**Kick-off: joint simulator test machine**

Implant makers and hospital laboratories need to load artificial and donor joints as a walking body does. We will build a free-standing, single-station, six-axis joint simulator, 15 a year.

**Motion and load**
- Vertical: 4,500 N, 45 mm travel, 75 mm/s.
- Horizontal: ±20 mm and 1,000 N in any direction.
- Turning about the vertical: ±35 degrees, 40 N m. Full shift and full turn are not needed together.
- Flexion: 180 degrees, 70 N m, 250 deg/s.
- Abduction: ±20 degrees, 40 N m.
- Joint height settable over 60 mm for different specimens.
- All three forces and three moments measured under the specimen.

**Use**
- Tests run day and night for weeks.
- Salt or serum fluid, kept near body temperature, runs over the specimen and drips. It must not reach the machinery.
- Operators need open access from the front and both sides. Reaching in must stop the machine, at the distances of ISO 13855.

**Site**
- At most 650 mm wide, 1,050 mm deep, 2,000 mm high and 450 kg.
- 400 V three-phase, at most 4 kW. There is no cooling water and no other plant to connect to.

**Customers' fixtures**
- Lower: a 24 mm spigot, 4 mm long, and six M6 screws on a 66 mm circle.
- Upper: a 20 mm shank, 30 mm long, with a flat.

**Cost and shop**
Aim for 70,000 euros to build. We are a machining and sheet-metal shop. The tooling budget covers one simple mould and no casting patterns. One fitter with a hoist assembles each machine.

**Design reasoning**

**What the joint asks of the machine**

The joint's centre should stay put while the upper bone swings, so flexion and abduction axes cross there. The test load then makes no torque about either. The lower bone gets the other four motions. The hard cases are 4,500 N on an arm that leaves three sides open, and 1,000 N sideways high above the stage.

**Oil or electric motors**

Force control wants drives without backlash. An electric direct drive for abduction, with an air gap 90 mm in diameter and 30 kPa of gap shear, needs 40 / (2π × 0.045² × 30,000) = 0.105 m of active length, carried on the flexion arm. A vane actuator at 8 MPa does it in a chamber 22 mm long. One pump also serves all six axes, which suits the cost aim. I choose oil and size each actuator at two thirds of 8 MPa, leaving the rest to its servo valve.

**One floating stage instead of three stacked ones**

Two slides and a turntable would each carry the full load, and the lower drives would move the upper ones. Instead, the ram's sleeve is screwed to a 250 mm bearing plate that floats between the table and a support plate on 0.03 mm oil films. Three cylinders, 120 degrees apart at three heights, push it in every horizontal direction and turn it.

Their pins lie on a 65 mm radius. A pure side force puts at most two thirds of itself on one leg: 667 N. At 35 degrees of turn the lever shrinks to 51 mm, so 40 N m adds 40 / (3 × 0.051) = 261 N. A 20 mm bore gives 314 mm² × 5.33 MPa = 1,675 N.

Each film is fed by three ports of about 790 mm² through 0.3 mm restrictors, so the side that closes gains pressure. Eight spacers, ground as a set, fix the gap.

**The ram**

A 35 mm bore gives 962 mm² × 5.33 MPa = 5.1 kN; a 32 mm bore would give 4.3 kN and fail. Two opposed pistons share one sleeve with a fixed plug between them, and three tie rods pull the upper one down. They run on oil without seals, the upper in a bronze liner. Three bronze keys carry the turning torque.

Bending is worst with the head up and the stage shifted: 1,000 N acts 318 mm above the liner, and 4,500 N acts 25 mm off the ram's axis, 431 N m together. Through about 3,300 mm³ of keyed section that is 131 MPa, before the notch effect. The piston is 42CrMo4, its fatigue life still to be worked out.

**Weighing the specimen and keeping it wet**

The load sensor is a 7075 tube, 52 mm outside and 47 inside. The test load gives 4,500 / 389 mm² = 12 MPa, or 160 microstrain on the 1,000 ohm gauges. Nothing may bridge it, so the specimen plate's skirt hangs free around an isolation tube.

A moulded rubber bellows closes the table opening; this is where the one mould goes. Its upper cuff sits on a bronze swivel ring, so it follows lift and shift without twisting. The specimen plate, the holders and the isolation tube are stainless, but their 303 and 420 pit in salt water and must give way to resistant grades. A peristaltic pump and a heated reservoir plate serve the fluid.

**A gimbal held from one side**

A fork would cut the load to 2.3 kN a bearing but stand in the open front. I cantilever the arm from a tower behind. The flexion shaft runs in two taper roller bearings 89 mm apart, the front one 226 mm behind the joint. It carries 4,500 × 316 / 89 = 16 kN. At the circlip groove the shaft is 57 mm with a 22 mm bore: 976 N m / 17,800 mm³ = 55 MPa.

The flexion vane sweeps between 68 and 96 mm diameter over 30 mm, 17.2 cm³ per radian, for 92 N m. The arm's own imbalance, roughly 11 kg × 0.12 m or 13 N m, would take more than half of the 22 N m to spare. A steel counterweight on the hub plate, 13 kg × 0.10 m, cancels it. Its rim runs 178 mm from the flexion axis, and the pump begins at 184. Its front lies 125 mm behind the joint, and the specimen plate at full shift ends at 69. The two abduction vanes give 51 N m.

With the arm flexed 90 degrees the load pulls square to the upper holder: 4,500 N × 120 mm = 540 N m. A drawbolt preloaded to 120 kN keeps that shoulder shut to about 600 N m. Below 108 kN it opens, so it must be tightened by measured stretch, not by torque.

Both rotors are machined from steel bought tempered, since a later quench would warp the hubs that must run at 0.1 mm gaps. The housings and the flexion arm are 7075; the slimmer abduction arm is 42CrMo4.

**Setting the height**

The flexion actuator's front plate slides behind the tower plate. An M16 × 2 screw moves it, self-locking at a 2.5 degree lead. Its wheel lies in the roof and the two lock levers stand behind the tower, so no cover comes off.

**Table, cabinet and what the shop makes**

The table is 35 mm 6061, routed, hard anodised and ground. Steel would add about 83 kg and could break the mass limit. The frame is sawn, welded box tube; panels, pan and boxes are laser-cut, and folded where needed. At 15 a year, castings cannot repay patterns. Round pieces are turned, with running fits ground. The legs share their cylinders, pistons and caps; only the three posts differ.

**Power, hoses and cables**

The bought power unit gives 18 L/min at 8 MPa, 2.4 kW of oil power from a 3 kW motor. At the required speeds the ram takes 4.3 L/min and flexion 4.5. An air cooler sends its heat out through the rear panel. Six bought servo valves sit on one manifold under the table.

Hoses outside the arm would have to twist through 200 degrees. The abduction hoses therefore run through the hollow flexion shaft to a rotary union with a slip ring. The load sensor's cable winds once around the ram to take up the lift.

**Guarding three sides**

One light curtain looks forward along each side to mirrors in the front posts and so also covers the front. A clear canopy closes the top. Curtain, stop button and tank switch cut the pump and dump the pressure.

**Building and servicing it**

The column is assembled first and put through the table, followed by spacers and support plate. The tower and head go on, then legs and manifold. The flexion arm and its counterweight follow, and the abduction hoses in the arm are joined through windows in a lantern while the tower is still open. Then come the bellows, the holders and the abduction arm. The table is hoisted onto the frame and gets its light curtains and canopy; power unit, pan and control box slide in afterwards. Sensor, specimen plate, cup and abduction housing come off on dowels, and spares are meant to fit without matching. Hole spacings can differ by 0.04 mm between two pieces, so the play, 0.03 mm outside the cup, has to grow first.

**Check against the brief**

- Vertical: 5.1 kN less about 130 N of weight, 50 mm travel. Met without side load; how much the pistons' friction takes under side load is to be tested. At 431 N m the liner bears 6.8 kN in all, so a coefficient above 0.07 would use up the 0.5 kN to spare and ask for a larger bore. With the dummy joint, the head must first be raised 40 mm to free the upper part of the travel.
- Horizontal: ±25 mm, 1,000 N. Met by the legs; a stop ends the shift toward the door at 26 mm. How far the oil films close under the tilting load is to be tested.
- Turn: ±40 degrees, 40 N m. Met with the stage centred.
- Flexion: 200 degrees; the range is met. With the arm balanced, 92 N m leaves 22 over the required 70; whether that covers the seals' friction and the arm's inertia, to which the counterweight adds 0.2 kg m², is to be tested. The dummy joint's stem meets its cup beyond about 110 degrees, so larger angles need other fixtures.
- Abduction: ±25 degrees; the range is met. 51 N m leaves 11 over the required 40; whether that covers the seals' friction is to be tested.
- Speeds: the valves' 7 L/min holds at a 7 MPa drop. Flexion at 70 N m leaves them 8 - 70 / 17.2 = 3.9 MPa, which passes 7 × √(3.9 / 7) = 5.2 L/min, 0.7 over the 4.5 it takes. The ram leaves 8 - 4,630 / 962 = 3.2 MPa, or 4.7 L/min for its 4.3. That spares the hoses 1.0 MPa on flexion but 0.5 on the ram; if they lose more, they or the valves must be larger. Speed under load is to be tested.
- Height setting: 70 mm for the 60 asked. Met.
- Six load components: gauged; resolution and crosstalk to be tested.
- Weeks of running, fluid temperature and fluid exclusion: to be tested. The spacer screws and the heater's cable hole in the table top need seals first, and the table a rim and drain.
- Size: 560 × 937 × 1,761 mm over buttons, levers and screws, against 650 × 1,050 × 2,000. Met without the doors.
- Mass: estimated at 363 to 413 kg without doors; to be weighed with them.
- Supply: 3 / 0.87 = 3.45 kW for the motor and 0.2 for the 24 V side make 3.65 of the 4 kW at 400 V, self-contained. Met.
- Fixtures: both interfaces drawn to the brief's sizes. Met.
- Access: open on three sides as drawn. The doors that the next point asks for leave it open only at standstill, which falls short of the brief; whether operators can work with that must be settled before release.
- ISO 13855: missed. The arm sweeps 245 mm from its axis and the side beams stand at 258. At 2 m/s hand speed, even a 50 ms stop needs 100 mm. The width limit leaves no room, so the curtain cannot guard the arm, nor the 30 mm gap between each curtain bar and the tower. Clear doors on all three sides, locked until every axis stands still, must replace it.
- Cost: not costed; quotes must be set against the 70,000 euros before release. The single pump, shared leg pieces, folded sheet and lack of castings serve it.

There are no brakes. Without pressure the ram sinks. An unbalanced arm would droop onto an end pin and could catch a hand at the specimen, so the hub plate carries a counterweight for the arm's 13 N m, at a cost of 13 kg and 0.2 kg m². What a heavy fixture adds has to be trimmed at the hub plate's two free threads. The films, cord seals and unsealed pistons depend on ground fits and clean oil.

The model that follows does not have the doors yet, and they hold up its release. Still to be worked out are their hinges and locks within the 650 mm of width, what tells the locks that every axis stands still, and how long the axes take to stop.

design.py (build123d, millimetres) builds the pieces and their assembly, and ends with product, the parts list, where each made piece names the folder of its shop programs. Its other words: bodies: what moves as one, the first standing still; joins: how the copies of a body hold; joints: a tree, each at 0 in the pose drawn; stops: copies that meet at the end of a range; loops: pins that close a linkage; couples: gears, screws, belts and cables; cables: drawn only; order: each copy with the way it comes from, and how far; show: about six seconds of the product at work; slings: cloth or cord fast to two bodies; carries: the load of its use; yearly: how many are made in a year; spec: the ratings, loads, sizes and flows of such a product; drives: what moves each axis; tools: tool points with their payload; tolerances: datums, sizes and fits that matter, by piece. Part 1 of 5:

FILE: design.py
"""Single-station servo-hydraulic joint simulator with six driven axes.

The upper half of a joint hangs in a gimbal (flexion, abduction). The lower half stands on a load sensor on a
vertical ram, whose sleeve floats on an oil film and is shifted and turned by three cylinders.
The origin lies on the floor under the ram; the door faces -y.
"""
import math
from collections import namedtuple

from build123d import *


# ---- Table and cabinet
TABLE_W, TABLE_T, TABLE_R = 560, 35, 20
TABLE_FRONT, TABLE_BACK, TABLE_TOP = -235, 633, 1100
UNDER = TABLE_TOP - TABLE_T
TUBE_W, TUBE_WALL, TUBE_R = 35, 5, 7.5  # wall and corner radius
LEG_D, RAIL_H, CROSS_H = 60, 50, 80
FRAME_X, FRAME_FRONT, FRAME_BACK = 272, -203, 627
SKIRT_Z, FOOT_T = 32, 20
INSIDE_X, TUBE_X = FRAME_X - TUBE_W, FRAME_X - TUBE_W / 2
LEG_Y = (FRAME_FRONT + LEG_D / 2, FRAME_BACK - LEG_D / 2)
LEG_Z = SKIRT_Z + FOOT_T
MID_Y, RAIL_L = (FRAME_FRONT + FRAME_BACK) / 2, FRAME_BACK - FRAME_FRONT - 2 * LEG_D
LOW_RAIL_Z, MID_RAIL_Z, TOP_RAIL_Z = LEG_Z + RAIL_H / 2, 545, UNDER - RAIL_H / 2
REAR_CROSS_Z = 210
PANEL_T, SHEET_T, BEND_R, CORNER_GAP = 2, 1.5, 1.5, 0.2
PANEL_H, PANEL_Z = UNDER - SKIRT_Z - 1, (UNDER + SKIRT_Z - 1) / 2
PANEL_SCREW_Z = (77, 543, 1010)
TABLE_BOLT_Y = (-315, -105, 105, 315)  # from the middle of the rail
FLOOR_T, FLOOR_SCREW_Y = 4, (-300, 300)
FLOOR_Z = LEG_Z + RAIL_H + FLOOR_T
FIT_PLAY = 2  # a side, between the welded frame and what slides into it; washers fill it
TRAY_W = 2 * (INSIDE_X - FIT_PLAY)
PAN_Y, PAN_L, PAN_H, PAN_END_IN, PAN_SCREW_Y, PAN_DRAIN = 112, 616, 55, 3, (-90, 370), (60, 250)
PAN_Z = MID_RAIL_Z + RAIL_H / 2 - PAN_H
LIFT_EYE_Y, CAP_PLUGS, RISER = 33, ((145, 0), (145, 82)), (0, 470)
RISER_D = 80

# ---- Door
DOOR_W, DOOR_H, DOOR_D, DOOR_Z = 502, 946, 24, 587
DOOR_Y = FRAME_FRONT - DOOR_D
CONTROL_Z, SELECTOR_X, LAMP_X = (948, 877, 806), -172, -104
STOP_AT, LATCH_AT = (152, 913), (-216, 914)
CONTROL_HOLE = 22.5  # IEC 60947-5-1
HINGE_X, HINGE_Y, HINGE_Z, HINGE_HALF = 260, -218, (200, 974), 40
HINGE_SCREWS = (20, 33)  # from the split
KEEPER_T, KEEPER_D, KEEPER_H, KEEPER_SCREW_Y, KEEPER_SCREWS = 8, 20, 50, 12, (-17, 17)

# ---- Planar bearing
FILM, GRIND = 0.03, 0.2  # oil film and grinding stock
OPENING_D, COLLAR_SEAT_D, COLLAR_D, COLLAR_H = 150, 158, 164, 8
OPENING_FLAT = 65.5  # ends the shift toward the door at 26, where leg 1 passes the post of leg 3
FLOAT_D, FLOAT_T = 250, 25
FLOAT_Z = UNDER - FILM
PORT_R, PORT_W, PORT_ARC, PORT_DEPTH = 116, 9, 40, 1.5
SPACER_D, SPACER_R, SPACER_L = 18, 171, FLOAT_T + 2 * FILM
SPACER_ANGLES = range(0, 360, 45)
SUPPORT_D, SUPPORT_T = 370, 20 - 2 * GRIND
FEED_D, FEED_WALL, FEED_R, FEED_L, FEED_DEPTH, GALLERY_Z = 4, 0.8, 36.5, 190, 8, -17
FEED_RING_D, FEED_RING_T, FEED_RING_Z, FEED_RING_PORT = 104, 20, 862, 11
SENSOR_CABLE_R, SENSOR_CABLE_A, SENSOR_CABLE_LOW_A, SENSOR_CABLE_UP_A = 36.5, 104, 126, 120
WELL_DRAIN_D, WELL_DRAIN_R = 6, 42  # what the upper film sends inward falls through these into the pan
STOP_RING_D, STOP_RING_T, STOP_RING_SLOT = 79, 10, 5

# ---- Vertical actuator
BOND = 0.08  # play of a bonded seat
RUN, TIGHT = 0.04, 0.03  # a running fit's clearance, taken off the shaft; the press fit of a bearing, bush or pin, taken off its seat
CLOSE = 0.02  # clearance of a locating fit
DOWEL_PLAY, CUP_PLAY, DOWEL_POSITION = 0.03, 0.05, 0.02  # a dowel's play in the piece that lifts off it, more for the cup's four; the zone that holds each hole's axis
SLEEVE_D, SLEEVE_L, RAM_BORE = 66, 272, 35
FLANGE_D, FLANGE_T, FLANGE_SCREW_R, FLANGE_SUNK = 94, 9, 40, 0.1
SLEEVE_Z = FLOAT_Z - FLANGE_SUNK
SLEEVE_NECK_D, SLEEVE_NECK_H, LINER_D, LINER_L = 65, 30, 39, 205
PLUG_D, PLUG_ROOM, PLUG_HEAD_T = RAM_BORE - CLOSE, 38.5, 5
PLUG_Z, PLUG_L, PLUG_NOSE, RAM_PORT_ANGLES, RAM_PORT_OFFSET = 882, 14, 6, (30, 150), 9.5
KEY_Z, KEY_R, KEY_D, KEY_L, KEY_W, KEY_DEPTH, KEY_OVERRUN, KEYWAY_R = 1078, 30.3, 20, 16.5, 10, 4.2, 15, 0.5
SnapRing = namedtuple("SnapRing", "floor wide thick groove")
KEY_RING, SWIVEL_CLIP = SnapRing(63.8, 2.3, 1.5, 1.6), SnapRing(78.6, 2.8, 2, 2.2)  # SW 65 and SW 80
ROD_D, ROD_R, ROD_SEAT, ROD_WAY_D, ROD_STEP_D, ROD_STEP_L = 8, 26, 6, 9, 11, 80  # the rods only pull, and pass the sleeve without touching it
LIFT = (-10, 40)
RING_Z, RING_T, RING_BOSS = 745, 18, 16
GUIDE_Z, GUIDE_T, SENSOR_PLATE_T = 1107, 18, 10
LOWER_PISTON_L, UPPER_PISTON_L, PISTON_ROOT_R, PUSH_PIN_D, PUSH_PIN_L, PUSH_PIN_OUT = 90, 202, 3, 12, 22, 6
LIFT_MAGNET, LEG_MAGNET, ANGLE_MAGNET, MAGNET_SEAT = (6, 3), (15, 5), (12, 8), 1  # across and thick; they stand clear of the steel
STAGE_D, TUBE_SEAT_D, TUBE_SEAT_H, ISOLATION_H = 88, 82, 5, 41
SWIVEL_D, SWIVEL_H, SWIVEL_PLAY, SWIVEL_SQUEEZE, SWIVEL_WALL, DRIP_SKIRT = 80, 11, 0.1, 0.25, 2, 4.5
SEAL_LEAD_ANGLE, TUBE_LEAD_L, GROOVE_LEAD_L, SEAL_LEAD_R = 18, 2.5, 1.2, 2  # lead-ins for the swivel's O-ring, ISO 3601-2
CELL_H, CELL_FOOT_D, CELL_NECK_D, CELL_NECK_BORE, CELL_BORE, CELL_FOOT_R, CELL_HEAD_R = 37, 80, 52, 47, 25, 34, 19
CELL_SCREW_ANGLES, CELL_DOWEL_ANGLES, GAUGE_ANGLES = range(30, 360, 60), (15, 195), range(0, 360, 30)
GUIDE_SCREW_ANGLES, GUIDE_DOWEL_ANGLES = range(0, 360, 60), (30, 150)
CELL_Z = GUIDE_Z + GUIDE_T + SENSOR_PLATE_T
PLATEN_T, PLATEN_SCREW_R, PILOT_D, PILOT_H = 32, 33, 24, 4
PLATEN_SEAL_D, PLATEN_DOWEL_ANGLES = 52, (0, 180)
PLATEN_Z = CELL_Z + CELL_H + PLATEN_T
BASE_H, BASE_WAIST, CUP_D, CUP_H, CUP_BORE, CUP_FLOOR, CUP_SCREW_Z = 43, 40, 78, 48, 68, 16, 34
CUP_DOWEL_D, CUP_DOWEL_L, CUP_DOWEL_R, CUP_DOWEL_ANGLES = 8, 16, 14, range(0, 360, 90)  # they carry the legs' stall torque at 140 MPa
CUP_Z = PLATEN_Z + BASE_H
BELLOWS_WALL, BELLOWS_CUFF, BELLOWS_STEP, BELLOWS_H = 1.2, 10.5, 3.5, 64
BELLOWS_FOLDS = (86.5, 77, 85, 75, 82, 71, 77, 65, 71, 58, 63, 50, 55)  # radii of crests and valleys, from below

# ---- Planar legs; a leg's x runs to its post, its y to the sleeve
LEG_ANGLES, LEG_LEVELS = (-90, 30, 150), (990, 952, 914)
PIN_R, LEG_L = 65, 215
STROKE, SHORT_STROKE = 50, 43  # from the post and toward it; their stops end the turn at -48 and +42 degrees
BETWEEN = [a + 60 for a in LEG_ANGLES]
FEED_ANGLES = [a + 48 for a in LEG_ANGLES]  # here the feed tubes clear the legs at both ends of the turn
BARREL, BARREL_HALF, LEG_BORE, WINDOW_HALF, WINDOW_Y = 32, 184, 20, 62, 6
RELIEF_HALF, RELIEF_R, LEG_RELIEF = 67.5, 3.5, 0.25  # the piston bears only on the two ground ends of its bore
PISTON_HALF, SLOT_L, LUG_T, LUG_W, NOTCH_HALF, PIN_D = 128, 48, 8, 17, 80, 8
CAP_T, CAP_SPIGOT, CAP_NOSE_D, CAP_SCREW, TONGUE_T, TONGUE_R = 15, 4, 18, 11.5, 12.3, 15
CAP_NOSE, EYE_NOSE = (BARREL_HALF - PISTON_HALF - stroke for stroke in (STROKE, SHORT_STROKE))
PIVOT_D, PIVOT_L, PIVOT_PILOT, PIVOT_WASHER_D, PIVOT_WASHER_T = 12, 12.5, 6, 26, 1
RACE_D, EYE_BEARING_D, EYE_BEARING_L = 15, 21, 12  # HK1512 on its inner ring
BRACKET_W, BRACKET_Y, BRACKET_SCREW_Z = 22, 24, 10
POST_D, POST_NECK_D, POST_NECK_L, POST_STUD_L, POST_FLAT_L = 40, 20, 13, 20, 16
POST_FOOT_L, POST_WAIST_D, POST_FLATS = 36, 34, 30  # slimmer where the other legs pass
SEAL_CORD, SEAL_W, SEAL_DEPTH = 2, 2.7, 1.5  # O-ring grooves to ISO 3601

# ---- Boards
BOARD_T, WASHER_T, HALL_PITCH, HALL_ROW = 1.6, 0.5, 7.5, 8
LEG_BOARD, LEG_BOARD_HOLES = (270, 30), ((0, 0), (-110, 11), (-75, -11), (75, -11), (110, 11))
SHIELD_L, SHIELD_D, SHIELD_X, SHIELD_GAP, SHIELD_PLAY = 86, 30, 107, 4, 0.3
LIFT_BOARD, LIFT_BOARD_HOLES, LIFT_BOARD_Z, LIFT_BOARD_GAP = (32, 122), ((0, 25), (0, 55)), 777, 8
MAIN_BOARD, MAIN_BOARD_HOLES = (220, 130), [(x, y) for x in (-105, 0, 105) for y in (-60, 60)]
LEG_PLUG, LIFT_PLUG, PLUG_H = (16, 2), (0, 40), 6
MAIN_PLUGS_AT = {**{f"valve {k + 1}": (-92 + 15 * k, 50) for k in range(6)}, **{f"position {k + 1}": (-88 + 22 * k, -50) for k in range(4)},
                 "flexion": (16, -50), "abduction": (38, -50), "load": (76, -50), "controller": (35, 50), "enable": (72, 50), "supply": (88, 50)}

# ---- Manifold, for servo valves to ISO 10372 size 01
MANIFOLD_L, MANIFOLD_W, MANIFOLD_H, MANIFOLD_Y = 320, 60, 50, 365
VALVE_X, VALVE_PORT_R, VALVE_BOLTS = range(-125, 126, 50), 6.1, (11.9, 13.1)
MAIN_GALLERY_Y, MAIN_GALLERY_Z, WORK_PORT_Z, DRAIN_Z, DRIP_Y = 10, -15, -36, -28, 12
FEED_PORT_X, DRAIN_PORT_X, MANIFOLD_BOLTS = (-100, 0, 100), (-50, 0, 50), (152, 23)

# ---- Tower
FACE_Y, TOWER_H, ROOF_T, ROOF_LIP, CANOPY_T = 201, 634, 15, 6, 6
ROOF_Z = TABLE_TOP + TOWER_H
CANOPY_Z = ROOF_Z + 16
WINDOW_W, WINDOW_H, WINDOW_Z = 105, 330, 1367
SKIN_FLANGE, SKIN_SEAM = 61, 35
BAR, BAR_Y, SKIN_SCREW_Z = 20, (FACE_Y + 49, FRAME_BACK - 49), range(-240, 241, 96)
BAR_X = FRAME_X - SHEET_T - BAR / 2
WALL_Y, WALL_W, WALL_T = 210, 310, 25
WALL_BOLT_X, ROOF_SCREW_X = (-100, 0, 100), (-100, 100)
RIB_T, RIB_D, RIB_H, RIB_BOLT_Z, RIB_BOLT_Y = 25, 325, 600, (60, 220, 380, 540), (45, 165, 285)
RIB_WINDOW = ((50, 55), (275, 55), (50, 515))
RIB_X, SLIDE_Y = (WALL_W - RIB_T) / 2, WALL_Y + WALL_T
MIRROR_D, MIRROR_X, MIRROR_Y, MIRROR_END, MIRROR_DOWEL = 35, 258, -213, 25, 11
POST_CAP_D, POST_CAP_H, POST_CAP_SEAT = 44, 22, 8
MIRROR_L = CANOPY_Z - POST_CAP_H + POST_CAP_SEAT - TABLE_TOP
CURTAIN_W, CURTAIN_D, CURTAIN_Y, CURTAIN_FOOT_D, CURTAIN_FOOT_H = 30, 38, 152, 44, 12
CURTAIN_L, CURTAIN_CAP_T = CANOPY_Z - TABLE_TOP - CURTAIN_FOOT_H, 3
CURTAIN_CABLE = (244, 1140)
PUMP_AT, PUMP_SCREWS = (-185, 1190), (-33, 33)
HEATER_AT, HEATER_D, HEATER_H, HEATER_CABLE = (-195, -63), 106, 16, (-220, -45)

# ---- Head: height slide and flexion actuator
Taper = namedtuple("Taper", "bore outside width cup_w shoulder")
LARGE_TAPER, MIDDLE_TAPER, SMALL_TAPER = Taper(60, 85, 17, 14, 76), Taper(50, 72, 15, 12, 64), Taper(30, 55, 17, 13, 48)  # 32912, 32910 and 32006 X, ISO 355
CAGE_ROOM = 3  # free behind a cup's back face, as these bearings' mounting sizes ask
GRIP, LAND = 0.01, 0.07  # a journal is this much over its cone's bore, and a sealing land this much
CLIP_T, CLIP_W, CLIP_DEPTH = 2, 2.15, 1.5  # circlips and their grooves, DIN 471
FINE, RELIEF_W, RELIEF_DEPTH = 1.5, 2, 1.15  # pitch and undercut of the bearing nuts' threads
AXIS_Z, HEAD_TRAVEL, FLEXION = 1342, 70, (-40, 160)
SLIDE_W, SLIDE_T, SLIDE_DOWN, SLIDE_UP, NOSE_D, NOSE_L = 200, 30, 110, 170, 104, 29
GIB_LIP, GIB_W, GIB_L, GIB_Z, GIB_SCREW_Z, SLIP = 15, 25, 360, 65, range(-160, 161, 80), 0.05
JACK_D, JACK_PITCH, JACK_Y, JACK_NUT_H, JACK_BLOCK_Z, JACK_BLOCK_H, JACK_TIP_Z = 16, 2, 288, 35, 246, 35, 142
JACK_NUT_SCREW_X, JACK_BLOCK_SCREW_X, JACK_PIN_Z = (-23, 23), (-30, 30), 8
WHEEL_D, WHEEL_H, WHEEL_T, WHEEL_FINGER_R, JACK_SLEEVE_D, JACK_SLEEVE_WALL = 80, 28, 12, 27, 20, 1.5
LOCK_L, LEVER_THREAD, LOCK_X = 380, 14, (SLIDE_W - GIB_LIP) / 2
VANE_HUB_D, VANE_D, VANE_L, VANE_W, VANE_ANGLE, VANE_ROOT = 68, 96, 30, 20, 30, 10.5
CASE_D, CASE_SCREW_R, CASE_SCREW_ANGLES, CASE_PORT_ANGLES, CASE_SEAL_D = 140, 60, range(0, 360, 45), (-112.5, -67.5), 100
CASE_DOWEL_ANGLES, COVER_T, COVER_SUNK, COVER_DRAIN_A = (22.5, 157.5), 47, 23.5, 112.5
SLIDE_DRAIN_X, SLIDE_DRAIN_D = 20, 6  # between two of the cover's screws
VANE_GAP = 0.1  # at the vanes' tips and the hubs, where the cords seal
END_PIN_D, END_PIN_L, END_PIN_R = 10, 45, 42.5
STRIP_D, STRIP_SUNK = 4, 1.5  # sealing cords in the vanes' tips and the abutments, from end wall to end wall
GROOVE_D, GROOVE_SUNK = 5.1, 1  # their grooves, with room beside the cord to swell into
FRONT_JOURNAL, REAR_JOURNAL, SHAFT_BORE, TAIL_D, TAIL_L = LARGE_TAPER.bore, MIDDLE_TAPER.bore, 22, 45, 59
FRONT_SEAL_T, FRONT_CLIP, FRONT_SHIM_T, FRONT_LAND = 8, 9, 1, 39  # places are depths from the nose's face
REAR_LAND, REAR_CUP, REAR_NUT_H, REAR_SEAL_D, REAR_SEAL_T = 7, 13, 11, 80, 7  # places are depths from the cover's inner face
FRONT_CONE, REAR_CONE = FRONT_CLIP + CLIP_T + FRONT_SHIM_T, REAR_CUP + MIDDLE_TAPER.width
UNION_THREAD, UNION_STUD, UNION_D, UNION_L, UNION_SPACER_L, UNION_ARM_T, UNION_ARM_A, UNION_PORT_R = 36, 12, 56, 70, 65, 1.5, 112.5, 10
LANTERN_THREAD, LANTERN_D, LANTERN_L, LANTERN_FLOOR, LANTERN_WINDOW = 30, 50, 43, 3, 25
SHUTTER_W, SHUTTER_DOWN, SHUTTER_UP, SHUTTER_SCREW_R = 125, 220, 200, 47.5
RING_Y = SLIDE_Y + SLIDE_T
COVER_Y = RING_Y + VANE_L + 2 * FILM
ENCODER_SCREW_R, ENCODER_SCREW_ANGLES = 47, (90, 210, 330)

# ---- Head: gimbal
HUB_Y, HUB_T, HUB_LEFT, HUB_RIGHT, HUB_H, HUB_SEAT = 165, 20, -55, 105, 160, 6
HUB_HOLES = [(x, y) for x in (-25, 45) for y in (-60, 60)]
WEIGHT_R, WEIGHT_RIGHT, WEIGHT_LOW, WEIGHT_HIGH, WEIGHT_BACK, WEIGHT_ROOM = 178, -13, -110, 73, 30, 6  # the fluid pump begins 184 from the axis
SHAFT_SCREW_R, SHAFT_SCREW_ANGLES, SHAFT_DOWEL_A = 21, range(30, 360, 60), 0
SHAFT_Y = HUB_Y + HUB_T - HUB_SEAT
ARM_H, ARM_T, ARM_REACH, ARM_SCREW_R, ARM_DOWEL = 88, 40, 215, 35, (80, 28)
ARM_SCREW_ANGLES = [22.5 + 45 * k for k in range(8)]
WAY_D, ELBOW_WAY_D, ELBOW_WAY_X, ENCODER_WAY_Y = 18, 34, 185, 82  # hose ways
BLOCK_X, BLOCK_L, BLOCK_HALF, BLOCK_CHAMFER, LID_T = 152, 75, 60, 10, 14
BLOCK_BOLTS = [(x, z) for x in (164, 203) for z in (-31, 31)]
BLOCK_DOWELS = [(183.5, z) for z in (-34, 34)]
LID_SCREW = 29
LID_POCKET_D, LID_POCKET_H, END_WALL_D = 50, 7.5, 68
TWIN_HUB_D, TWIN_D, TWIN_L, TWIN_W, TWIN_ROOT, TWIN_Z = 51, 66, 22, 12, 6.5, 30
TWIN_JOURNAL, TWIN_TAIL, TWIN_NUT_H, TWIN_OUT, TWIN_SLOT, TWIN_SCREW = MIDDLE_TAPER.bore, SMALL_TAPER.bore, 7, 7, 4, 15
TWIN_SEAL_T, TWIN_CLIP, TWIN_SHIM_T, SEAL_SCREW_R = 5, 5.5, 0.5, 40  # places are depths from the housing's inner face
TWIN_CONE = TWIN_CLIP + CLIP_T + TWIN_SHIM_T
TWIN_LAND = TWIN_CONE + MIDDLE_TAPER.width + CAGE_ROOM
TWIN_PORTS, TWIN_DRAIN_Z, TWIN_DRAIN_R = (-7, 7), 25, 10
TWIN_CROSS_A = 22.5  # from a vane to the rotor's cross holes, which so never reach the abutments' cords
HOOD_X, HOOD_L, HOOD_H, HOOD_FRONT, HOOD_BACK = 192, 60, 15, -33, 59
BLEED_Y, HOOD_SCREW_Y = (-24, 24), (-8, 42)
BOW_T, BOW_CENTRE, BOW_OUT, BOW_IN, BOW_TIP, BOW_HEEL = 30, (8, 12), 142, 108, -20, -28
BOW_UNDER, BOW_TOP = BOW_CENTRE[1] + BOW_IN, BOW_CENTRE[1] + BOW_OUT
HOLDER_D, HOLDER_L, SHANK_D, STEM_D, BALL_D = 34, 62, 16, 14, 28
SOCKET_D, SOCKET_L, SOCKET_FLAT, SOCKET_SCREW_Z = 20, 30, 8.5, (9, 21)
HOLDER_DOWEL_X = -12.5
DRAW_FLANGE_D, DRAW_FLANGE_T, DRAW_HEX, DRAW_HEX_H, DRAW_TIP_D, DRAW_TIP_H = 24, 10, 18, 11, 8, 6
DRAW_SUNK, DRAW_THREAD_L = 8, 20

# ---- Power unit and control box
POWER_Y, MOUNT_H, MOUNTS = 110, 25, [(x, y) for x in (-160, 160) for y in (-180, 180)]
TANK_W, TANK_L, TANK_H = 380, 440, 180
POWER_Z = FLOOR_Z + MOUNT_H
COOLER_Y, COOLER_W, COOLER_D, COOLER_H, COOLER_FOOT_T = 525, 300, 60, 330, 3
COOLER_SCREWS, DUCT_SCREWS = ([(sx * x, sy * y) for sx in (1, -1) for sy in (1, -1)] for x, y in ((163, 20), (138.5, 120)))
DUCT_H, DUCT_WINDOW, DUCT_PLAY = 328, (260, 300), 2
BOX_Y, BOX_Z, BOX_H, BOX_SCREW_Z = 502, 800, 360, (-130, 130)
BOX_D = FRAME_BACK - BOX_Y
BOX_ENTRIES, ENTRY_D = ((70, 110), (160, 110)), 50
BOX_POWER_ENTRY, EARTH_AT, FRAME_EARTH_Z = (138, 50), (212, -155), 590
MAIN_BOARD_AT, STANDOFF_H = (-105, 90), 8
DIN_Z, DIN_L, DIN_SCREW_X = -90, 440, (-210, -60, 210)
INLET_AT, NETWORK_AT, INLET_HOLE, NETWORK_HOLE = (150, 500), (-150, 920), 40.5, 22.5
VENT_L, VENT_W, VENT_PITCH = 130, 10, 14
VENT_Z, INTAKE_X, INTAKE_Y = [*range(116, 159, VENT_PITCH), *range(260, 429, VENT_PITCH)], range(-182, 183, VENT_PITCH), 190

# ---- Screws: pitch, clearance hole, counterbore, cap head (across, key), button head (across, high, key)
PITCH = {3: 0.5, 4: 0.7, 5: 0.8, 6: 1, 8: 1.25, 10: 1.5, 12: 1.75, 16: 2, 24: 3}
CLEAR = {3: 3.4, 4: 4.5, 5: 5.5, 6: 6.6, 8: 9, 10: 11, 12: 13.5}
CBORE = {4: (8, 4.4), 5: (9.5, 5.4), 6: (11, 6.5), 8: (14, 8.5), 10: (17, 10.5), 12: (20, 12.5)}
CAP_HEAD = {3: (5.5, 2.5), 4: (7, 3), 5: (8.5, 4), 6: (10, 5), 8: (13, 6), 10: (16, 8), 12: (18, 10)}
BUTTON_HEAD = {4: (7.6, 2.2, 2.5), 5: (9.5, 2.75, 3), 6: (10.5, 3.3, 4)}
LEAD_IN, EDGE_BREAK = 0.5, 0.3

UP, DOWN, RIGHT, LEFT, FRONT, REAR = (0, 0, 1), (0, 0, -1), (1, 0, 0), (-1, 0, 0), (0, -1, 0), (0, 1, 0)
SIDES, OVER = (1, -1), Rot(180, 0, 0)


# ================================================================ Places and features

def polar(r, angle):
    return r * math.cos(math.radians(angle)), r * math.sin(math.radians(angle))


def on(way, points):
    """Places at these points, their z pointing out of the face."""
    return [Plane(origin=p, z_dir=way).location for p in points]


def ring(way, r, angles, z=0):
    return on(way, [(*polar(r, a), z) for a in angles])


def spokes(r, angles, z=0):
    return [Plane(origin=(*polar(r, a), z), x_dir=UP, z_dir=(*polar(1, a), 0)).location for a in angles]


def moved(places, dz):
    return [p * Pos(0, 0, dz) for p in places]


def seated(places, size):
    """Where the heads lie in counterbores."""
    return moved(places, -CBORE[size][1])


def within(frames, places):
    return [f * p for f in (frames if isinstance(frames, list) else [frames]) for p in places]


def facing(y, z=AXIS_Z, x=0):
    """A place seen from the front: x to the right, y up, z toward the viewer."""
    return Plane((x, y, z), RIGHT, FRONT).location


def sideways(x, y, z):
    """A place seen from the right: x to the rear, y up, z toward the viewer."""
    return Plane((x, y, z), REAR, RIGHT).location


def block(x0, x1, y0, y1, z0, z1, mode=Mode.ADD):
    with Locations(((x0 + x1) / 2, (y0 + y1) / 2, (z0 + z1) / 2)):
        Box(abs(x1 - x0), abs(y1 - y0), abs(z1 - z0), mode=mode)


def boss(d, z0, z1, at=Location(), mode=Mode.ADD):
    with Locations(at * Pos(0, 0, (z0 + z1) / 2)):
        Cylinder(d / 2, abs(z1 - z0), mode=mode)


def eased(corners):
    """Edges (from, through or None, to) round corners (x, y), (x, y, chamfer) or (x, y, -radius)."""
    stops = []
    for a, b, c in zip([corners[-1], *corners], corners, [*corners[1:], corners[0]]):
        size, here = (b[2] if len(b) > 2 else 0), Vector(b[:2])
        u, v = (Vector(a[:2]) - here).normalized(), (Vector(c[:2]) - here).normalized()
        half = math.radians(u.get_angle(v)) / 2
        back = size if size >= 0 else -size / math.tan(half)
        through = here + (u + v).normalized() * -size * (1 / math.sin(half) - 1) if size < 0 else None
        stops.append((here + u * back, through, here + v * back))
    edges = [e for s, t in zip(stops, [*stops[1:], stops[0]]) for e in (s, (s[2], None, t[0]))]
    return [e for e in edges if (e[0] - e[2]).length > 1e-6]


def outline(corners, plane=Plane.XY):
    with BuildSketch(plane) as sketch:
        with BuildLine():
            for start, through, end in eased(corners):
                Line(start, end) if through is None else ThreePointArc(start, through, end)
        make_face()
    return sketch.sketch


def prism(corners, z0, z1, plane=Plane.XY, mode=Mode.ADD):
    extrude(outline(corners, plane.offset(z0)), z1 - z0, dir=plane.z_dir, mode=mode)


def oblong(x0, x1, y0, y1, r=0):
    return [(x0, y0, -r), (x1, y0, -r), (x1, y1, -r), (x0, y1, -r)]


def hexagon(across, z0, z1, mode=Mode.ADD):
    prism([polar(across / math.sqrt(3), a) for a in range(0, 360, 60)], z0, z1, mode=mode)


def turned(*corners):
    """A body of revolution about z; corners are (diameter, z), with a chamfer or -radius."""
    revolve(outline([(c[0] / 2, *c[1:]) for c in corners], Plane.XZ), Axis.Z)


Bore = namedtuple("Bore", "kind d depth through cbore mouth pitch", defaults=(False, None, 0, 0))


def sink(places, bore):
    """Cuts one kind of hole at each place. Threads are drawn at their major diameter, over a deeper core hole."""
    r, top, lead = bore.d / 2, bore.cbore[1] if bore.cbore else 0, max(bore.mouth - bore.d, 0) / 2
    wall = [(bore.cbore[0] / 2, 0), (bore.cbore[0] / 2, -top)] if bore.cbore else []
    wall += [(r + lead, -top), (r, -top - lead)] if lead else [(r, -top)]
    wall += [(r, -bore.depth)]
    if bore.kind == "tapped" and not bore.through:
        wall += [(r - bore.pitch / 2, -bore.depth), (r - bore.pitch / 2, -bore.depth - 2 * bore.pitch)]
    point = 0.3 * bore.d * (bore.kind == "drilled" and not bore.through)  # of a 118 degree drill
    section = Face(Wire.make_polygon([(x, 0, z) for x, z in [(0, 0), *wall, (0, wall[-1][1] - point)]]))
    cutter = Solid.revolve(section, 360, Axis.Z)
    add([cutter.moved(p) for p in places], mode=Mode.SUBTRACT)


def drilled(places, d, depth, through=False, cbore=None, mouth=0):
    sink(places, Bore("drilled", d, depth, through, cbore, mouth))


def cleared(places, size, depth, sunk=False):
    drilled(places, CLEAR[size], depth, True, CBORE[size] if sunk else None)


def flat_bottomed(places, d, depth):
    sink(places, Bore("flat", d, depth))


def reamed(places, d, depth, through=False, lead=LEAD_IN):
    sink(places, Bore("reamed", d, depth, through, None, d + 2 * lead))


def bored(places, d, depth, through=False, lead=LEAD_IN):
    sink(places, Bore("bored", d, depth, through, None, d + 2 * lead))


def tapped(places, size, depth, through=False, pitch=None, cbore=None):
    sink(places, Bore("tapped", size, depth, through, cbore, 0, pitch or PITCH[size]))


def port(places, reach, d=4):
    """An M10 x 1 oil port and the passage behind it."""
    tapped(places, 10, 9.5, pitch=1)
    drilled(places, d, reach)


def break_edges(plate, outward=UP):
    """Breaks a flat piece's rim on both faces, and its cut-outs on the face that looks outward."""
    inner, *_, outer = plate.faces().sort_by(Axis((0, 0, 0), outward))
    chamfer([*outer.edges(), *inner.outer_wire().edges()], EDGE_BREAK)


def box_tube(plane, w, h, length):
    with BuildSketch(plane) as section:
        RectangleRounded(w, h, TUBE_R)
        RectangleRounded(w - 2 * TUBE_WALL, h - 2 * TUBE_WALL, TUBE_R - TUBE_WALL, mode=Mode.SUBTRACT)
    extrude(section.sketch, length)


def folded(w, h, depth, ends=True):
    """A tray of sheet, its outer face on z = 0 and its flanges toward -z; without ends, a channel."""
    t, out = SHEET_T, SHEET_T + BEND_R
    for plane, span, length in ((Plane.XZ, w, h), (Plane.YZ, h, w))[:1 + ends]:
        a, half, foot = span / 2, length / 2 - out * ends, -out - 1 if ends else -depth
        prism([(-a, foot), (-a, 0, -out), (a, 0, -out), (a, foot), (a - t, foot), (a - t, -t, -BEND_R), (t - a, -t, -BEND_R), (t - a, foot)], -half, half, plane)
        for side in SIDES * ends:
            prism(oblong(side * a, side * (a - t), -depth, -out), t + CORNER_GAP - length / 2, length / 2 - t - CORNER_GAP, plane)


# ================================================================ Frame and panels

def leg_heights(heights):
    return [z - LEG_Z for z in heights]


def frame_leg():
    box_tube(Plane.XY, TUBE_W, LEG_D, UNDER - LEG_Z)
    tapped(on(RIGHT, [(TUBE_W / 2, 0, z) for z in leg_heights(PANEL_SCREW_Z)]), 5, TUBE_WALL, True)


def make_hinge_leg():
    with BuildPart() as leg:
        frame_leg()
        heights = leg_heights([z - s for z in HINGE_Z for s in HINGE_SCREWS])
        tapped(on(FRONT, [(HINGE_X - TUBE_X, -LEG_D / 2, z) for z in heights]), 5, TUBE_WALL, True)
    return leg.part


def make_latch_leg():
    with BuildPart() as leg:
        frame_leg()
        heights = leg_heights([LATCH_AT[1] + s for s in KEEPER_SCREWS])
        tapped(on(LEFT, [(-TUBE_W / 2, LEG_D / 2 - KEEPER_SCREW_Y, z) for z in heights]), 4, TUBE_WALL, True)
    return leg.part


def make_rear_leg():
    with BuildPart() as leg:
        frame_leg()
        for side in SIDES:  # tapped on both faces, so that one leg serves left and right
            tapped(on((0, side, 0), [(0, side * LEG_D / 2, z) for z in leg_heights(PANEL_SCREW_Z)]), 5, TUBE_WALL, True)
        tapped(on(LEFT, [(-TUBE_W / 2, 0, z) for z in leg_heights([FRAME_EARTH_Z, *(BOX_Z + s for s in BOX_SCREW_Z)])]), 5, TUBE_WALL, True)
    return leg.part


def side_rail():
    box_tube(Plane.XZ.offset(-RAIL_L / 2), TUBE_W, RAIL_H, RAIL_L)


def make_top_rail():
    with BuildPart() as rail:
        side_rail()
        cleared(on(UP, [(0, y, RAIL_H / 2) for y in TABLE_BOLT_Y]), 8, TUBE_WALL)
        drilled(on(DOWN, [(0, y, -RAIL_H / 2) for y in TABLE_BOLT_Y]), 16, TUBE_WALL, True)  # way in for the bolts
        for way in SIDES:  # the light curtain's screw and its key pass through; two places, so that one rail serves left and right
            drilled(on((0, 0, way), [(MIRROR_X - TUBE_X, s * (CURTAIN_Y - MID_Y), way * RAIL_H / 2) for s in SIDES]), 12, TUBE_WALL, True)
        tapped(on(RIGHT, [(TUBE_W / 2, 0, 0)]), 5, TUBE_WALL, True)
    return rail.part


def make_middle_rail():
    with BuildPart() as rail:
        side_rail()
        tapped(on(LEFT, [(-TUBE_W / 2, y - MID_Y, 0) for y in PAN_SCREW_Y]), 5, TUBE_WALL, True)
    return rail.part


def make_bottom_rail():
    with BuildPart() as rail:
        side_rail()
        tapped(on(UP, [(0, y, RAIL_H / 2) for y in FLOOR_SCREW_Y]), 5, TUBE_WALL, True)
        tapped(on(RIGHT, [(TUBE_W / 2, 0, 0)]), 5, TUBE_WALL, True)
    return rail.part


def make_cross_rail():
    with BuildPart() as rail:
        box_tube(Plane.YZ.offset(-INSIDE_X), TUBE_W, CROSS_H, 2 * INSIDE_X)
        drilled(on(DOWN, [(0, 0, -CROSS_H / 2)]), 6, TUBE_WALL, True)  # vent for welding
    return rail.part


def make_foot_plate():
    with BuildPart() as plate:
        prism(oblong(-TUBE_W / 2, TUBE_W / 2, -LEG_D / 2, LEG_D / 2, TUBE_R), 0, FOOT_T)
        tapped(on(DOWN, [(0, 0, 0)]), 16, FOOT_T, True)
    return plate.part


SIDE_PANEL_HOLES = on(UP, [(y - MID_Y, z - PANEL_Z, PANEL_T) for y in LEG_Y for z in PANEL_SCREW_Z] + [(0, z - PANEL_Z, PANEL_T) for z in (LOW_RAIL_Z, TOP_RAIL_Z)])
REAR_PANEL_HOLES = on(UP, [(s * TUBE_X, z - PANEL_Z, PANEL_T) for s in SIDES for z in PANEL_SCREW_Z])
PANEL_EARTH = Pos(-EARTH_AT[0], BOX_Z + EARTH_AT[1] - PANEL_Z, PANEL_T)
FLOOR_HOLES = on(UP, [(s * TUBE_X, y, 0) for s in SIDES for y in FLOOR_SCREW_Y])
MOUNT_HOLES = on(DOWN, [(x, y + POWER_Y - MID_Y, -FLOOR_T) for x, y in MOUNTS])
COOLER_HOLES = on(UP, [(x, y + COOLER_Y - MID_Y, 0) for x, y in COOLER_SCREWS])


def make_side_panel():
    with BuildPart() as panel:
        half = (FRAME_BACK - FRAME_FRONT) / 2
        prism(oblong(-half, half, -PANEL_H / 2, PANEL_H / 2, 2), 0, PANEL_T)
        break_edges(panel)
        cleared(SIDE_PANEL_HOLES, 5, PANEL_T)
    return panel.part


def make_rear_panel():
    with BuildPart() as panel:
        with BuildSketch():
            RectangleRounded(2 * FRAME_X, PANEL_H, 2)
            with Locations([(s * (VENT_L / 2 + 8), z - PANEL_Z) for s in SIDES for z in VENT_Z]):
                SlotOverall(VENT_L, VENT_W, mode=Mode.SUBTRACT)
        extrude(amount=PANEL_T)
        break_edges(panel)
        cleared([*REAR_PANEL_HOLES, PANEL_EARTH], 5, PANEL_T)
        for (x, z), d in ((INLET_AT, INLET_HOLE), (NETWORK_AT, NETWORK_HOLE)):
            drilled(on(UP, [(-x, z - PANEL_Z, PANEL_T)]), d, PANEL_T, True)
    return panel.part


def make_floor_plate():
    with BuildPart() as plate:
        with BuildSketch():
            RectangleRounded(2 * FRAME_X - 4, RAIL_L - 6, 5)
            with Locations([(x, INTAKE_Y) for x in INTAKE_X]):
                SlotOverall(VENT_L, VENT_W, rotation=90, mode=Mode.SUBTRACT)  # cooling air comes in here
        extrude(amount=-FLOOR_T)
        break_edges(plate, DOWN)
        cleared(FLOOR_HOLES, 5, FLOOR_T)
        tapped(COOLER_HOLES, 6, FLOOR_T, True)
        cleared(MOUNT_HOLES, 8, FLOOR_T)
    return plate.part


DUCT_Z, DUCT_D = FLOOR_Z + COOLER_H / 2, FRAME_BACK - COOLER_Y - COOLER_D / 2 - DUCT_PLAY
DUCT_HOLES = on(DOWN, [(x, z, -SHEET_T) for x, z in DUCT_SCREWS])


def make_cooler_duct():  # leads all the cooler's air to the rear panel's vents, so that the fan draws fresh air through the floor
    with BuildPart() as duct:
        folded(COOLER_W, DUCT_H, DUCT_D)
        w, h = (size / 2 for size in DUCT_WINDOW)
        prism(oblong(-w, w, -h, h, 10), -SHEET_T, 0, mode=Mode.SUBTRACT)
        rail, half = REAR_CROSS_Z - DUCT_Z, CROSS_H / 2 + DUCT_PLAY
        block(-COOLER_W, COOLER_W, rail - half, rail + half, -DUCT_D, TUBE_W - DUCT_D, Mode.SUBTRACT)  # notched round the cross rail
        cleared(DUCT_HOLES, 5, SHEET_T)
    return duct.part


SELECTORS = [Pos(SELECTOR_X, z - DOOR_Z) for z in CONTROL_Z]
LAMPS = [Pos(LAMP_X, z - DOOR_Z) for z in CONTROL_Z]
STOP, LATCH = (Pos(x, z - DOOR_Z) for x, z in (STOP_AT, LATCH_AT))
DOOR_HINGE_HOLES = on(LEFT, [(DOOR_W / 2 - SHEET_T, z + s - DOOR_Z, DOOR_Y - HINGE_Y - 5) for z in HINGE_Z for s in HINGE_SCREWS])


def make_door():
    with BuildPart() as door:
        folded(DOOR_W, DOOR_H, DOOR_D)
        drilled([*SELECTORS, *LAMPS, STOP, LATCH], CONTROL_HOLE, SHEET_T, True)
        cleared(DOOR_HINGE_HOLES, 5, SHEET_T)
    return door.part


KEEPER_HOLES = on(RIGHT, [(KEEPER_T, KEEPER_SCREW_Y, z) for z in KEEPER_SCREWS])


def make_latch_keeper():
    with BuildPart() as keeper:
        block(0, KEEPER_T, 0, KEEPER_D, -KEEPER_H / 2, KEEPER_H / 2)
        cleared(KEEPER_HOLES, 4, KEEPER_T)
    return keeper.part


PAN_HOLES = [p for s in SIDES for p in on((-s, 0, 0), [(s * (TRAY_W / 2 - SHEET_T), y - PAN_Y, PAN_Z - MID_RAIL_Z) for y in PAN_SCREW_Y])]
PAN_OUTLET = Pos(-PAN_DRAIN[0], PAN_DRAIN[1] - PAN_Y)


def make_oil_pan():  # a channel; its two ends and its outlet, which is flush with the floor, are TIG welded in oil-tight
    with BuildPart() as pan:
        folded(TRAY_W, PAN_L, PAN_H, ends=False)
        cleared(PAN_HOLES, 6, SHEET_T)
        drilled([PAN_OUTLET], 26.2, SHEET_T, True)
    return pan.part


PAN_ENDS = [Plane((0, s * (PAN_L / 2 - PAN_END_IN - SHEET_T), -SHEET_T), (s, 0, 0), (0, s, 0)).location for s in SIDES]


def make_pan_end():
    with BuildPart() as end:
        w, h = TRAY_W / 2 - SHEET_T, PAN_H - SHEET_T
        prism([(-w, 0, -BEND_R), (w, 0, -BEND_R), (w, h), (-w, h)], 0, SHEET_T)
    return end.part


BOX_HOLES = [p for s in SIDES for p in on((-s, 0, 0), [(s * (TRAY_W / 2 - SHEET_T), z, BOX_Y - LEG_Y[1]) for z in BOX_SCREW_Z])]
BOX_GROMMETS = on(UP, [(x, z, 0) for x, z in BOX_ENTRIES]) + on(FRONT, [(BOX_POWER_ENTRY[0], -BOX_H / 2, -BOX_POWER_ENTRY[1])])
STANDOFFS = on(DOWN, [(MAIN_BOARD_AT[0] + x, MAIN_BOARD_AT[1] + y, 0) for x, y in MAIN_BOARD_HOLES])
DIN_NUTS = on(UP, [(x, DIN_Z, 0) for x in DIN_SCREW_X])


def make_control_box():  # the rear panel is its lid
    with BuildPart() as box:
        folded(TRAY_W, BOX_H, BOX_D)
        cleared(BOX_HOLES, 6, SHEET_T)
        drilled(BOX_GROMMETS, ENTRY_D, SHEET_T, True)
        drilled(moved(STANDOFFS, SHEET_T), 4.2, SHEET_T, True)
        drilled(DIN_NUTS, 5.4, SHEET_T, True)
        cleared([Pos(*EARTH_AT)], 5, SHEET_T)
    return box.part


# ================================================================ Table and planar bearing

LEGS = [Rot(0, 0, a + 90) * Pos(0, -PIN_R, z) for a, z in zip(LEG_ANGLES, LEG_LEVELS)]
PIVOTS = [(leg * Pos(LEG_L, 0, 0)).position for leg in LEGS]
MIRRORS = [Pos(s * MIRROR_X, MIRROR_Y, 0) * Rot(0, 0, 90 + s * 45) for s in SIDES]
SPACER_HOLES = ring(UP, SPACER_R, SPACER_ANGLES)
LIFT_EYES = [p for s in SIDES for p in on((s, 0, 0), [(s * TABLE_W / 2, LIFT_EYE_Y, -TABLE_T / 2)])]


def underside(points):
    return on(DOWN, [(x, y, -TABLE_T) for x, y in points])


FRAME_BOLTS = underside([(s * TUBE_X, MID_Y + y) for s in SIDES for y in TABLE_BOLT_Y])
TOWER_BOLTS = underside([(x, WALL_Y + WALL_T / 2) for x in WALL_BOLT_X] + [(s * RIB_X, SLIDE_Y + y) for s in SIDES for y in RIB_BOLT_Y])
BAR_BOLTS = underside([(s * BAR_X, y) for s in SIDES for y in BAR_Y])
MIRROR_BOLTS = underside([(s * MIRROR_X, MIRROR_Y) for s in SIDES])
CURTAIN_BOLTS = underside([(s * MIRROR_X, CURTAIN_Y) for s in SIDES])
MIRROR_DOWELS = within(MIRRORS, [Pos(-MIRROR_DOWEL, 0, 0)])
MANIFOLD_HOLES = [(sx * MANIFOLD_BOLTS[0], sy * MANIFOLD_BOLTS[1]) for sx in SIDES for sy in SIDES]


def make_table():  # its underside is the upper face of the planar bearing
    with BuildPart() as table:
        prism(oblong(-TABLE_W / 2, TABLE_W / 2, TABLE_FRONT, TABLE_BACK, TABLE_R), -TABLE_T, 0)
        boss(OPENING_D, -TABLE_T, 0, mode=Mode.SUBTRACT)
        boss(COLLAR_SEAT_D, -COLLAR_H, 0, mode=Mode.SUBTRACT)
        boss(RISER_D, -TABLE_T, 0, Pos(*RISER), Mode.SUBTRACT)
        for at in CAP_PLUGS:
            boss(24, -8, 0, Pos(*at), Mode.SUBTRACT)
        cleared(SPACER_HOLES, 8, TABLE_T, sunk=True)
        tapped([Pos(*HEATER_AT)], 5, 14)
        drilled([Pos(*HEATER_CABLE)], 8, TABLE_T, True)
        reamed(MIRROR_DOWELS, 4, 8)
        tapped(underside([(p.X, p.Y) for p in PIVOTS]), 16, POST_STUD_L + 3.5)
        tapped(FRAME_BOLTS, 8, 20)
        tapped(underside([(x, y + MANIFOLD_Y) for x, y in MANIFOLD_HOLES]), 6, 17)
        cleared(TOWER_BOLTS, 10, TABLE_T, sunk=True)
        cleared(MIRROR_BOLTS, 8, TABLE_T, sunk=True)
        cleared(BAR_BOLTS + CURTAIN_BOLTS, 6, TABLE_T, sunk=True)
        tapped(LIFT_EYES, 16, 30)  # for lifting eyes; blanked by screws in use
    return table.part


def make_support_plate():
    with BuildPart() as plate:
        with BuildSketch():
            Circle(SUPPORT_D / 2)
            Circle(OPENING_D / 2, mode=Mode.SUBTRACT)
            with Locations((0, -OPENING_FLAT)):
                Rectangle(OPENING_D, OPENING_D / 2, align=(Align.CENTER, Align.MAX))
        extrude(amount=-SUPPORT_T)
        tapped(SPACER_HOLES, 8, SUPPORT_T, True)
    return plate.part


def make_spacer():  # ground as a set, to the bearing plate and both films
    with BuildPart() as spacer:
        turned((CLEAR[8], 0), (SPACER_D, 0, LEAD_IN), (SPACER_D, -SPACER_L, LEAD_IN), (CLEAR[8], -SPACER_L))
    return spacer.part


FLANGE_ANGLES = [a + s * 30 for a in LEG_ANGLES for s in SIDES]
GALLERY_PLUGS = spokes(FLOAT_D / 2, FEED_ANGLES, GALLERY_Z)
FEEDS = ring(DOWN, FEED_R, FEED_ANGLES, -FLOAT_T)
UPPER_JETS, LOWER_JETS = ring(UP, PORT_R, FEED_ANGLES, -PORT_DEPTH), ring(DOWN, PORT_R, FEED_ANGLES, PORT_DEPTH - FLOAT_T)

def make_bearing_plate():
    with BuildPart() as plate:
        seat = -FLANGE_T - FLANGE_SUNK
        turned((FLANGE_D + 0.4, 0, LEAD_IN), (FLOAT_D, 0, LEAD_IN), (FLOAT_D, -FLOAT_T, LEAD_IN), (SLEEVE_D, -FLOAT_T), (SLEEVE_D, seat, 1), (FLANGE_D + 0.4, seat))
        for z in (-PORT_DEPTH, -FLOAT_T):
            with BuildSketch(Plane.XY.offset(z)):
                for a in FEED_ANGLES:
                    SlotArc(Edge.make_circle(PORT_R, start_angle=a - PORT_ARC / 2, end_angle=a + PORT_ARC / 2), PORT_W)
            extrude(amount=PORT_DEPTH, mode=Mode.SUBTRACT)
        tapped(ring(UP, FLANGE_SCREW_R, FLANGE_ANGLES, seat), 5, FLOAT_T + seat, True)
        drilled(ring(UP, SENSOR_CABLE_R, [SENSOR_CABLE_A], seat), 5, FLOAT_T + seat, True)
        drilled(ring(UP, WELL_DRAIN_R, LEG_ANGLES, seat), WELL_DRAIN_D, FLOAT_T + seat, True)
        drilled(GALLERY_PLUGS, 7, FLOAT_D / 2 - FEED_R - 1.5)
        tapped(GALLERY_PLUGS, 8, 6, pitch=1)
        tapped(UPPER_JETS, 3, 5)  # a restrictor in each oil port: the film that closes gains pressure
        drilled(UPPER_JETS, 2.5, -GALLERY_Z - PORT_DEPTH)
        tapped(LOWER_JETS, 3, 4, True)
        drilled(FEEDS, FEED_D + 0.1, FEED_DEPTH + 1)
    return plate.part


def make_feed_tube():
    with BuildPart() as tube:
        with BuildSketch():
            Circle(FEED_D / 2)
            Circle(FEED_D / 2 - FEED_WALL, mode=Mode.SUBTRACT)
        extrude(amount=FEED_L)
    return tube.part


def make_stop_ring():  # ends the stage's shift in the support plate's opening; the feed tubes and the cable lie safe in its slots
    with BuildPart() as stop:
        turned((SLEEVE_D + RUN, 0), (STOP_RING_D, 0, LEAD_IN), (STOP_RING_D, -STOP_RING_T, LEAD_IN), (SLEEVE_D + RUN, -STOP_RING_T))
        with BuildSketch():
            for a in [*FEED_ANGLES, SENSOR_CABLE_A]:
                with Locations(polar(FEED_R + STOP_RING_SLOT, a)):
                    SlotCenterToCenter(2 * STOP_RING_SLOT, STOP_RING_SLOT, rotation=a)
        extrude(amount=-STOP_RING_T, mode=Mode.SUBTRACT)
    return stop.part


FEED_RING_PORTS = spokes(FEED_RING_D / 2, FEED_ANGLES, -FEED_RING_PORT)
FEED_RING_SCREW = spokes(FEED_RING_D / 2, LEG_ANGLES[:1], -FEED_RING_T / 2)


def make_feed_ring():  # carries the feed tubes' lower ends and their hoses
    with BuildPart() as feed:
        turned((SLEEVE_D, 0, LEAD_IN), (FEED_RING_D, 0, LEAD_IN), (FEED_RING_D, -FEED_RING_T, LEAD_IN), (SLEEVE_D, -FEED_RING_T))
        drilled(ring(UP, FEED_R, FEED_ANGLES), FEED_D + 0.1, FEED_RING_PORT)
        port(FEED_RING_PORTS, FEED_RING_D / 2 - FEED_R)
        tapped(FEED_RING_SCREW, 5, (FEED_RING_D - SLEEVE_D) / 2 + 0.5, True)
    return feed.part


def make_bellows_collar():
    with BuildPart() as collar:
        seat = COLLAR_SEAT_D - BOND
        turned((OPENING_D, COLLAR_H, LEAD_IN), (COLLAR_D, COLLAR_H, 1), (COLLAR_D, 0), (seat, 0), (seat, 0.5 - COLLAR_H, LEAD_IN), (OPENING_D, 0.5 - COLLAR_H))
    return collar.part


def bellows_side(offset):
    """Corners of the bellows' outside (offset > 0) or inside, from the lower cuff up."""
    cuff = (BELLOWS_WALL - 0.08) / 2  # the cuffs are stretched onto their seats
    radii = [COLLAR_D / 2 + cuff, *BELLOWS_FOLDS, STAGE_D / 2 + cuff]
    corners = [(2 * (radii[0] + offset), 0)]
    for k, (a, b) in enumerate(zip(radii, radii[1:])):
        way = 1 if b > a else -1
        z = BELLOWS_CUFF + k * BELLOWS_STEP - way * offset
        corners += [(2 * (a + offset), z, way * offset - 1.5), (2 * (b + offset), z, -way * offset - 1.5)]
    return corners + [(2 * (radii[-1] + offset), BELLOWS_H)]


def make_bellows():
    with BuildPart() as bellows:
        turned(*bellows_side(BELLOWS_WALL / 2), *bellows_side(-BELLOWS_WALL / 2)[::-1])
    return bellows.part


SWIVEL_Z = TABLE_TOP + BELLOWS_H - SWIVEL_H
SWIVEL_GROOVE_D = SWIVEL_D + 2 * (SEAL_CORD - SWIVEL_SQUEEZE)


def make_swivel_ring():  # carries the bellows' upper cuff and stands still while the ram turns in its greased O-ring
    with BuildPart() as swivel:
        bore, low, high = SWIVEL_D + SWIVEL_PLAY, (SWIVEL_H - SEAL_W) / 2, (SWIVEL_H + SEAL_W) / 2
        turned((bore, SWIVEL_H, LEAD_IN), (STAGE_D, SWIVEL_H, LEAD_IN), (STAGE_D, 0, LEAD_IN), (bore, 0, LEAD_IN), (bore, low), (SWIVEL_GROOVE_D, low), (SWIVEL_GROOVE_D, high), (bore, high))
    return swivel.part


# ================================================================ Vertical actuator

FLANGE_HOLES = ring(UP, FLANGE_SCREW_R, FLANGE_ANGLES)
RAM_PORT_Z = [PLUG_Z + s * RAM_PORT_OFFSET for s in SIDES]
RAM_PORTS = [p for a, z in zip(RAM_PORT_ANGLES, RAM_PORT_Z) for p in spokes(SLEEVE_D / 2, [a], z - SLEEVE_Z)]
LINER_Z = PLUG_Z + PLUG_L / 2
PLUG_SHOULDER, PLUG_LEAD = LINER_Z - PLUG_HEAD_T - SLEEVE_Z, 1.5
KEYS = spokes(KEY_R, LEG_ANGLES, KEY_Z)
ROD_HOLES = ring(UP, ROD_R, BETWEEN, SLEEVE_NECK_H)
LIFT_BOARD_PLACE = facing(-SLEEVE_D / 2 - LIFT_BOARD_GAP, LIFT_BOARD_Z - SLEEVE_Z)
LIFT_BOARD_SCREWS = within(LIFT_BOARD_PLACE, [Pos(x, y) for x, y in LIFT_BOARD_HOLES])


def snap_groove(d, snap, top):
    """Corners of a snap ring's groove, from above."""
    return [(d, top), (snap.floor, top), (snap.floor, top - snap.groove), (d, top - snap.groove)]


def make_sleeve():  # its neck carries the liner and the keys up close under the piston's head
    with BuildPart() as sleeve:
        d, seat, step = SLEEVE_D - RUN, LINER_D - TIGHT, PLUG_SHOULDER + PLUG_HEAD_T - 1
        turned((seat, SLEEVE_NECK_H, LEAD_IN), (SLEEVE_NECK_D, SLEEVE_NECK_H, 1), *snap_groove(SLEEVE_NECK_D, KEY_RING, KEY_Z - SLEEVE_Z + KEY_RING.groove / 2), (SLEEVE_NECK_D, 0),
               (FLANGE_D, 0, LEAD_IN), (FLANGE_D, -FLANGE_T), (d, -FLANGE_T), (d, -SLEEVE_L, 1), (RAM_BORE, -SLEEVE_L, 1),
               (RAM_BORE, PLUG_SHOULDER - PLUG_LEAD), (RAM_BORE + 2 * LEAD_IN, PLUG_SHOULDER), (PLUG_ROOM, PLUG_SHOULDER), (PLUG_ROOM, step), (seat, step))
        drilled(ring(DOWN, ROD_R, BETWEEN, -SLEEVE_L), ROD_STEP_D, ROD_STEP_L)
        drilled(ROD_HOLES, ROD_WAY_D, SLEEVE_NECK_H + SLEEVE_L - ROD_STEP_L, True)
        reamed(spokes(SLEEVE_NECK_D / 2, LEG_ANGLES, KEY_Z - SLEEVE_Z), KEY_D, (SLEEVE_NECK_D - RAM_BORE) / 2 + 1, True, lead=0)
        drilled(ring(UP, WELL_DRAIN_R, LEG_ANGLES), WELL_DRAIN_D, FLANGE_T, True)
        cleared(FLANGE_HOLES, 5, FLANGE_T, sunk=True)
        drilled(ring(UP, SENSOR_CABLE_R, [SENSOR_CABLE_A]), 5, FLANGE_T, True)
        port(RAM_PORTS, (SLEEVE_D - RAM_BORE) / 2 + 1)
        for a, z in zip(LEG_ANGLES, LEG_LEVELS):
            tapped([p for s in SIDES for p in spokes(SLEEVE_D / 2, [a], z + s * BRACKET_SCREW_Z - SLEEVE_Z)], 5, 9.5)
            reamed(spokes(SLEEVE_D / 2, [a], z - SLEEVE_Z), 6, 8, lead=0)
        tapped(moved(LIFT_BOARD_SCREWS, -LIFT_BOARD_GAP), 3, 8)
    return sleeve.part


def make_sleeve_liner():  # the upper piston's bearing; pressed down onto the plug, and then honed and reamed for the keys with the sleeve
    with BuildPart() as liner:
        turned((RAM_BORE, LINER_L, LEAD_IN), (LINER_D, LINER_L, LEAD_IN), (LINER_D, 0, 0.3), (RAM_BORE, 0))
        reamed(spokes(LINER_D / 2, LEG_ANGLES, KEY_Z - LINER_Z), KEY_D, KEY_D / 3, True, lead=0)
        drilled(spokes(LINER_D / 2, RAM_PORT_ANGLES[:1], RAM_PORT_Z[0] - LINER_Z), 3.5, LINER_D - RAM_BORE, True)
    return liner.part


def make_ram_key():  # takes the axial torque from the sleeve to the piston, and lets it slide; its round shank finds the keyway's line and is bonded so
    with BuildPart() as key:
        turned((0, 0), (KEY_D - RUN, 0, 1), (KEY_D - RUN, -KEY_L), (0, -KEY_L))
        for side in SIDES:
            block(-KEY_D, KEY_D, side * (KEY_W - RUN) / 2, side * KEY_D, -KEY_L, KEY_DEPTH - KEY_L, Mode.SUBTRACT)
        tapped([Location()], 6, 7)  # for the screw that draws it
    return key.part


PLUG_SEAL_Z = -PLUG_HEAD_T / 2 - 0.5


def make_sleeve_plug():  # the floor of the upper chamber and the roof of the lower; its head is shut in between the sleeve's shoulder and the liner
    with BuildPart() as plug:
        d, half, head, floor = PLUG_D, PLUG_L / 2, PLUG_ROOM - 0.2, RAM_BORE - 2 * SEAL_DEPTH
        nose = half + PLUG_NOSE  # the pistons stop on the noses, clear of the ports
        high, low = (PLUG_SEAL_Z + s * SEAL_W / 2 for s in SIDES)
        turned((0, nose), (14, nose), (14, half), (head, half, 0.3), (head, half - PLUG_HEAD_T, 0.3), (d, half - PLUG_HEAD_T), (d, high), (floor, high), (floor, low), (d, low),
               (d, -half, 1), (14, -half), (14, -nose), (0, -nose))
        tapped(on(UP, [(0, 0, nose)]), 6, 8)  # for the rod that sets it
    return plug.part


def oil_grooves(d, heights):
    """Corners of the grooves that even out the pressure round a piston, in the order of the heights."""
    way = 1 if heights[-1] > heights[0] else -1
    return [c for z in heights for c in ((d, z - way), (d - 1, z - way), (d - 1, z + way), (d, z + way))]


GUIDE_ROD_HOLES = ring(UP, ROD_R, BETWEEN, GUIDE_T)
KEYWAY_L, KEYWAY_Z = LIFT[1] - LIFT[0] + 2 * KEY_OVERRUN, KEY_Z - GUIDE_Z - sum(LIFT) / 2
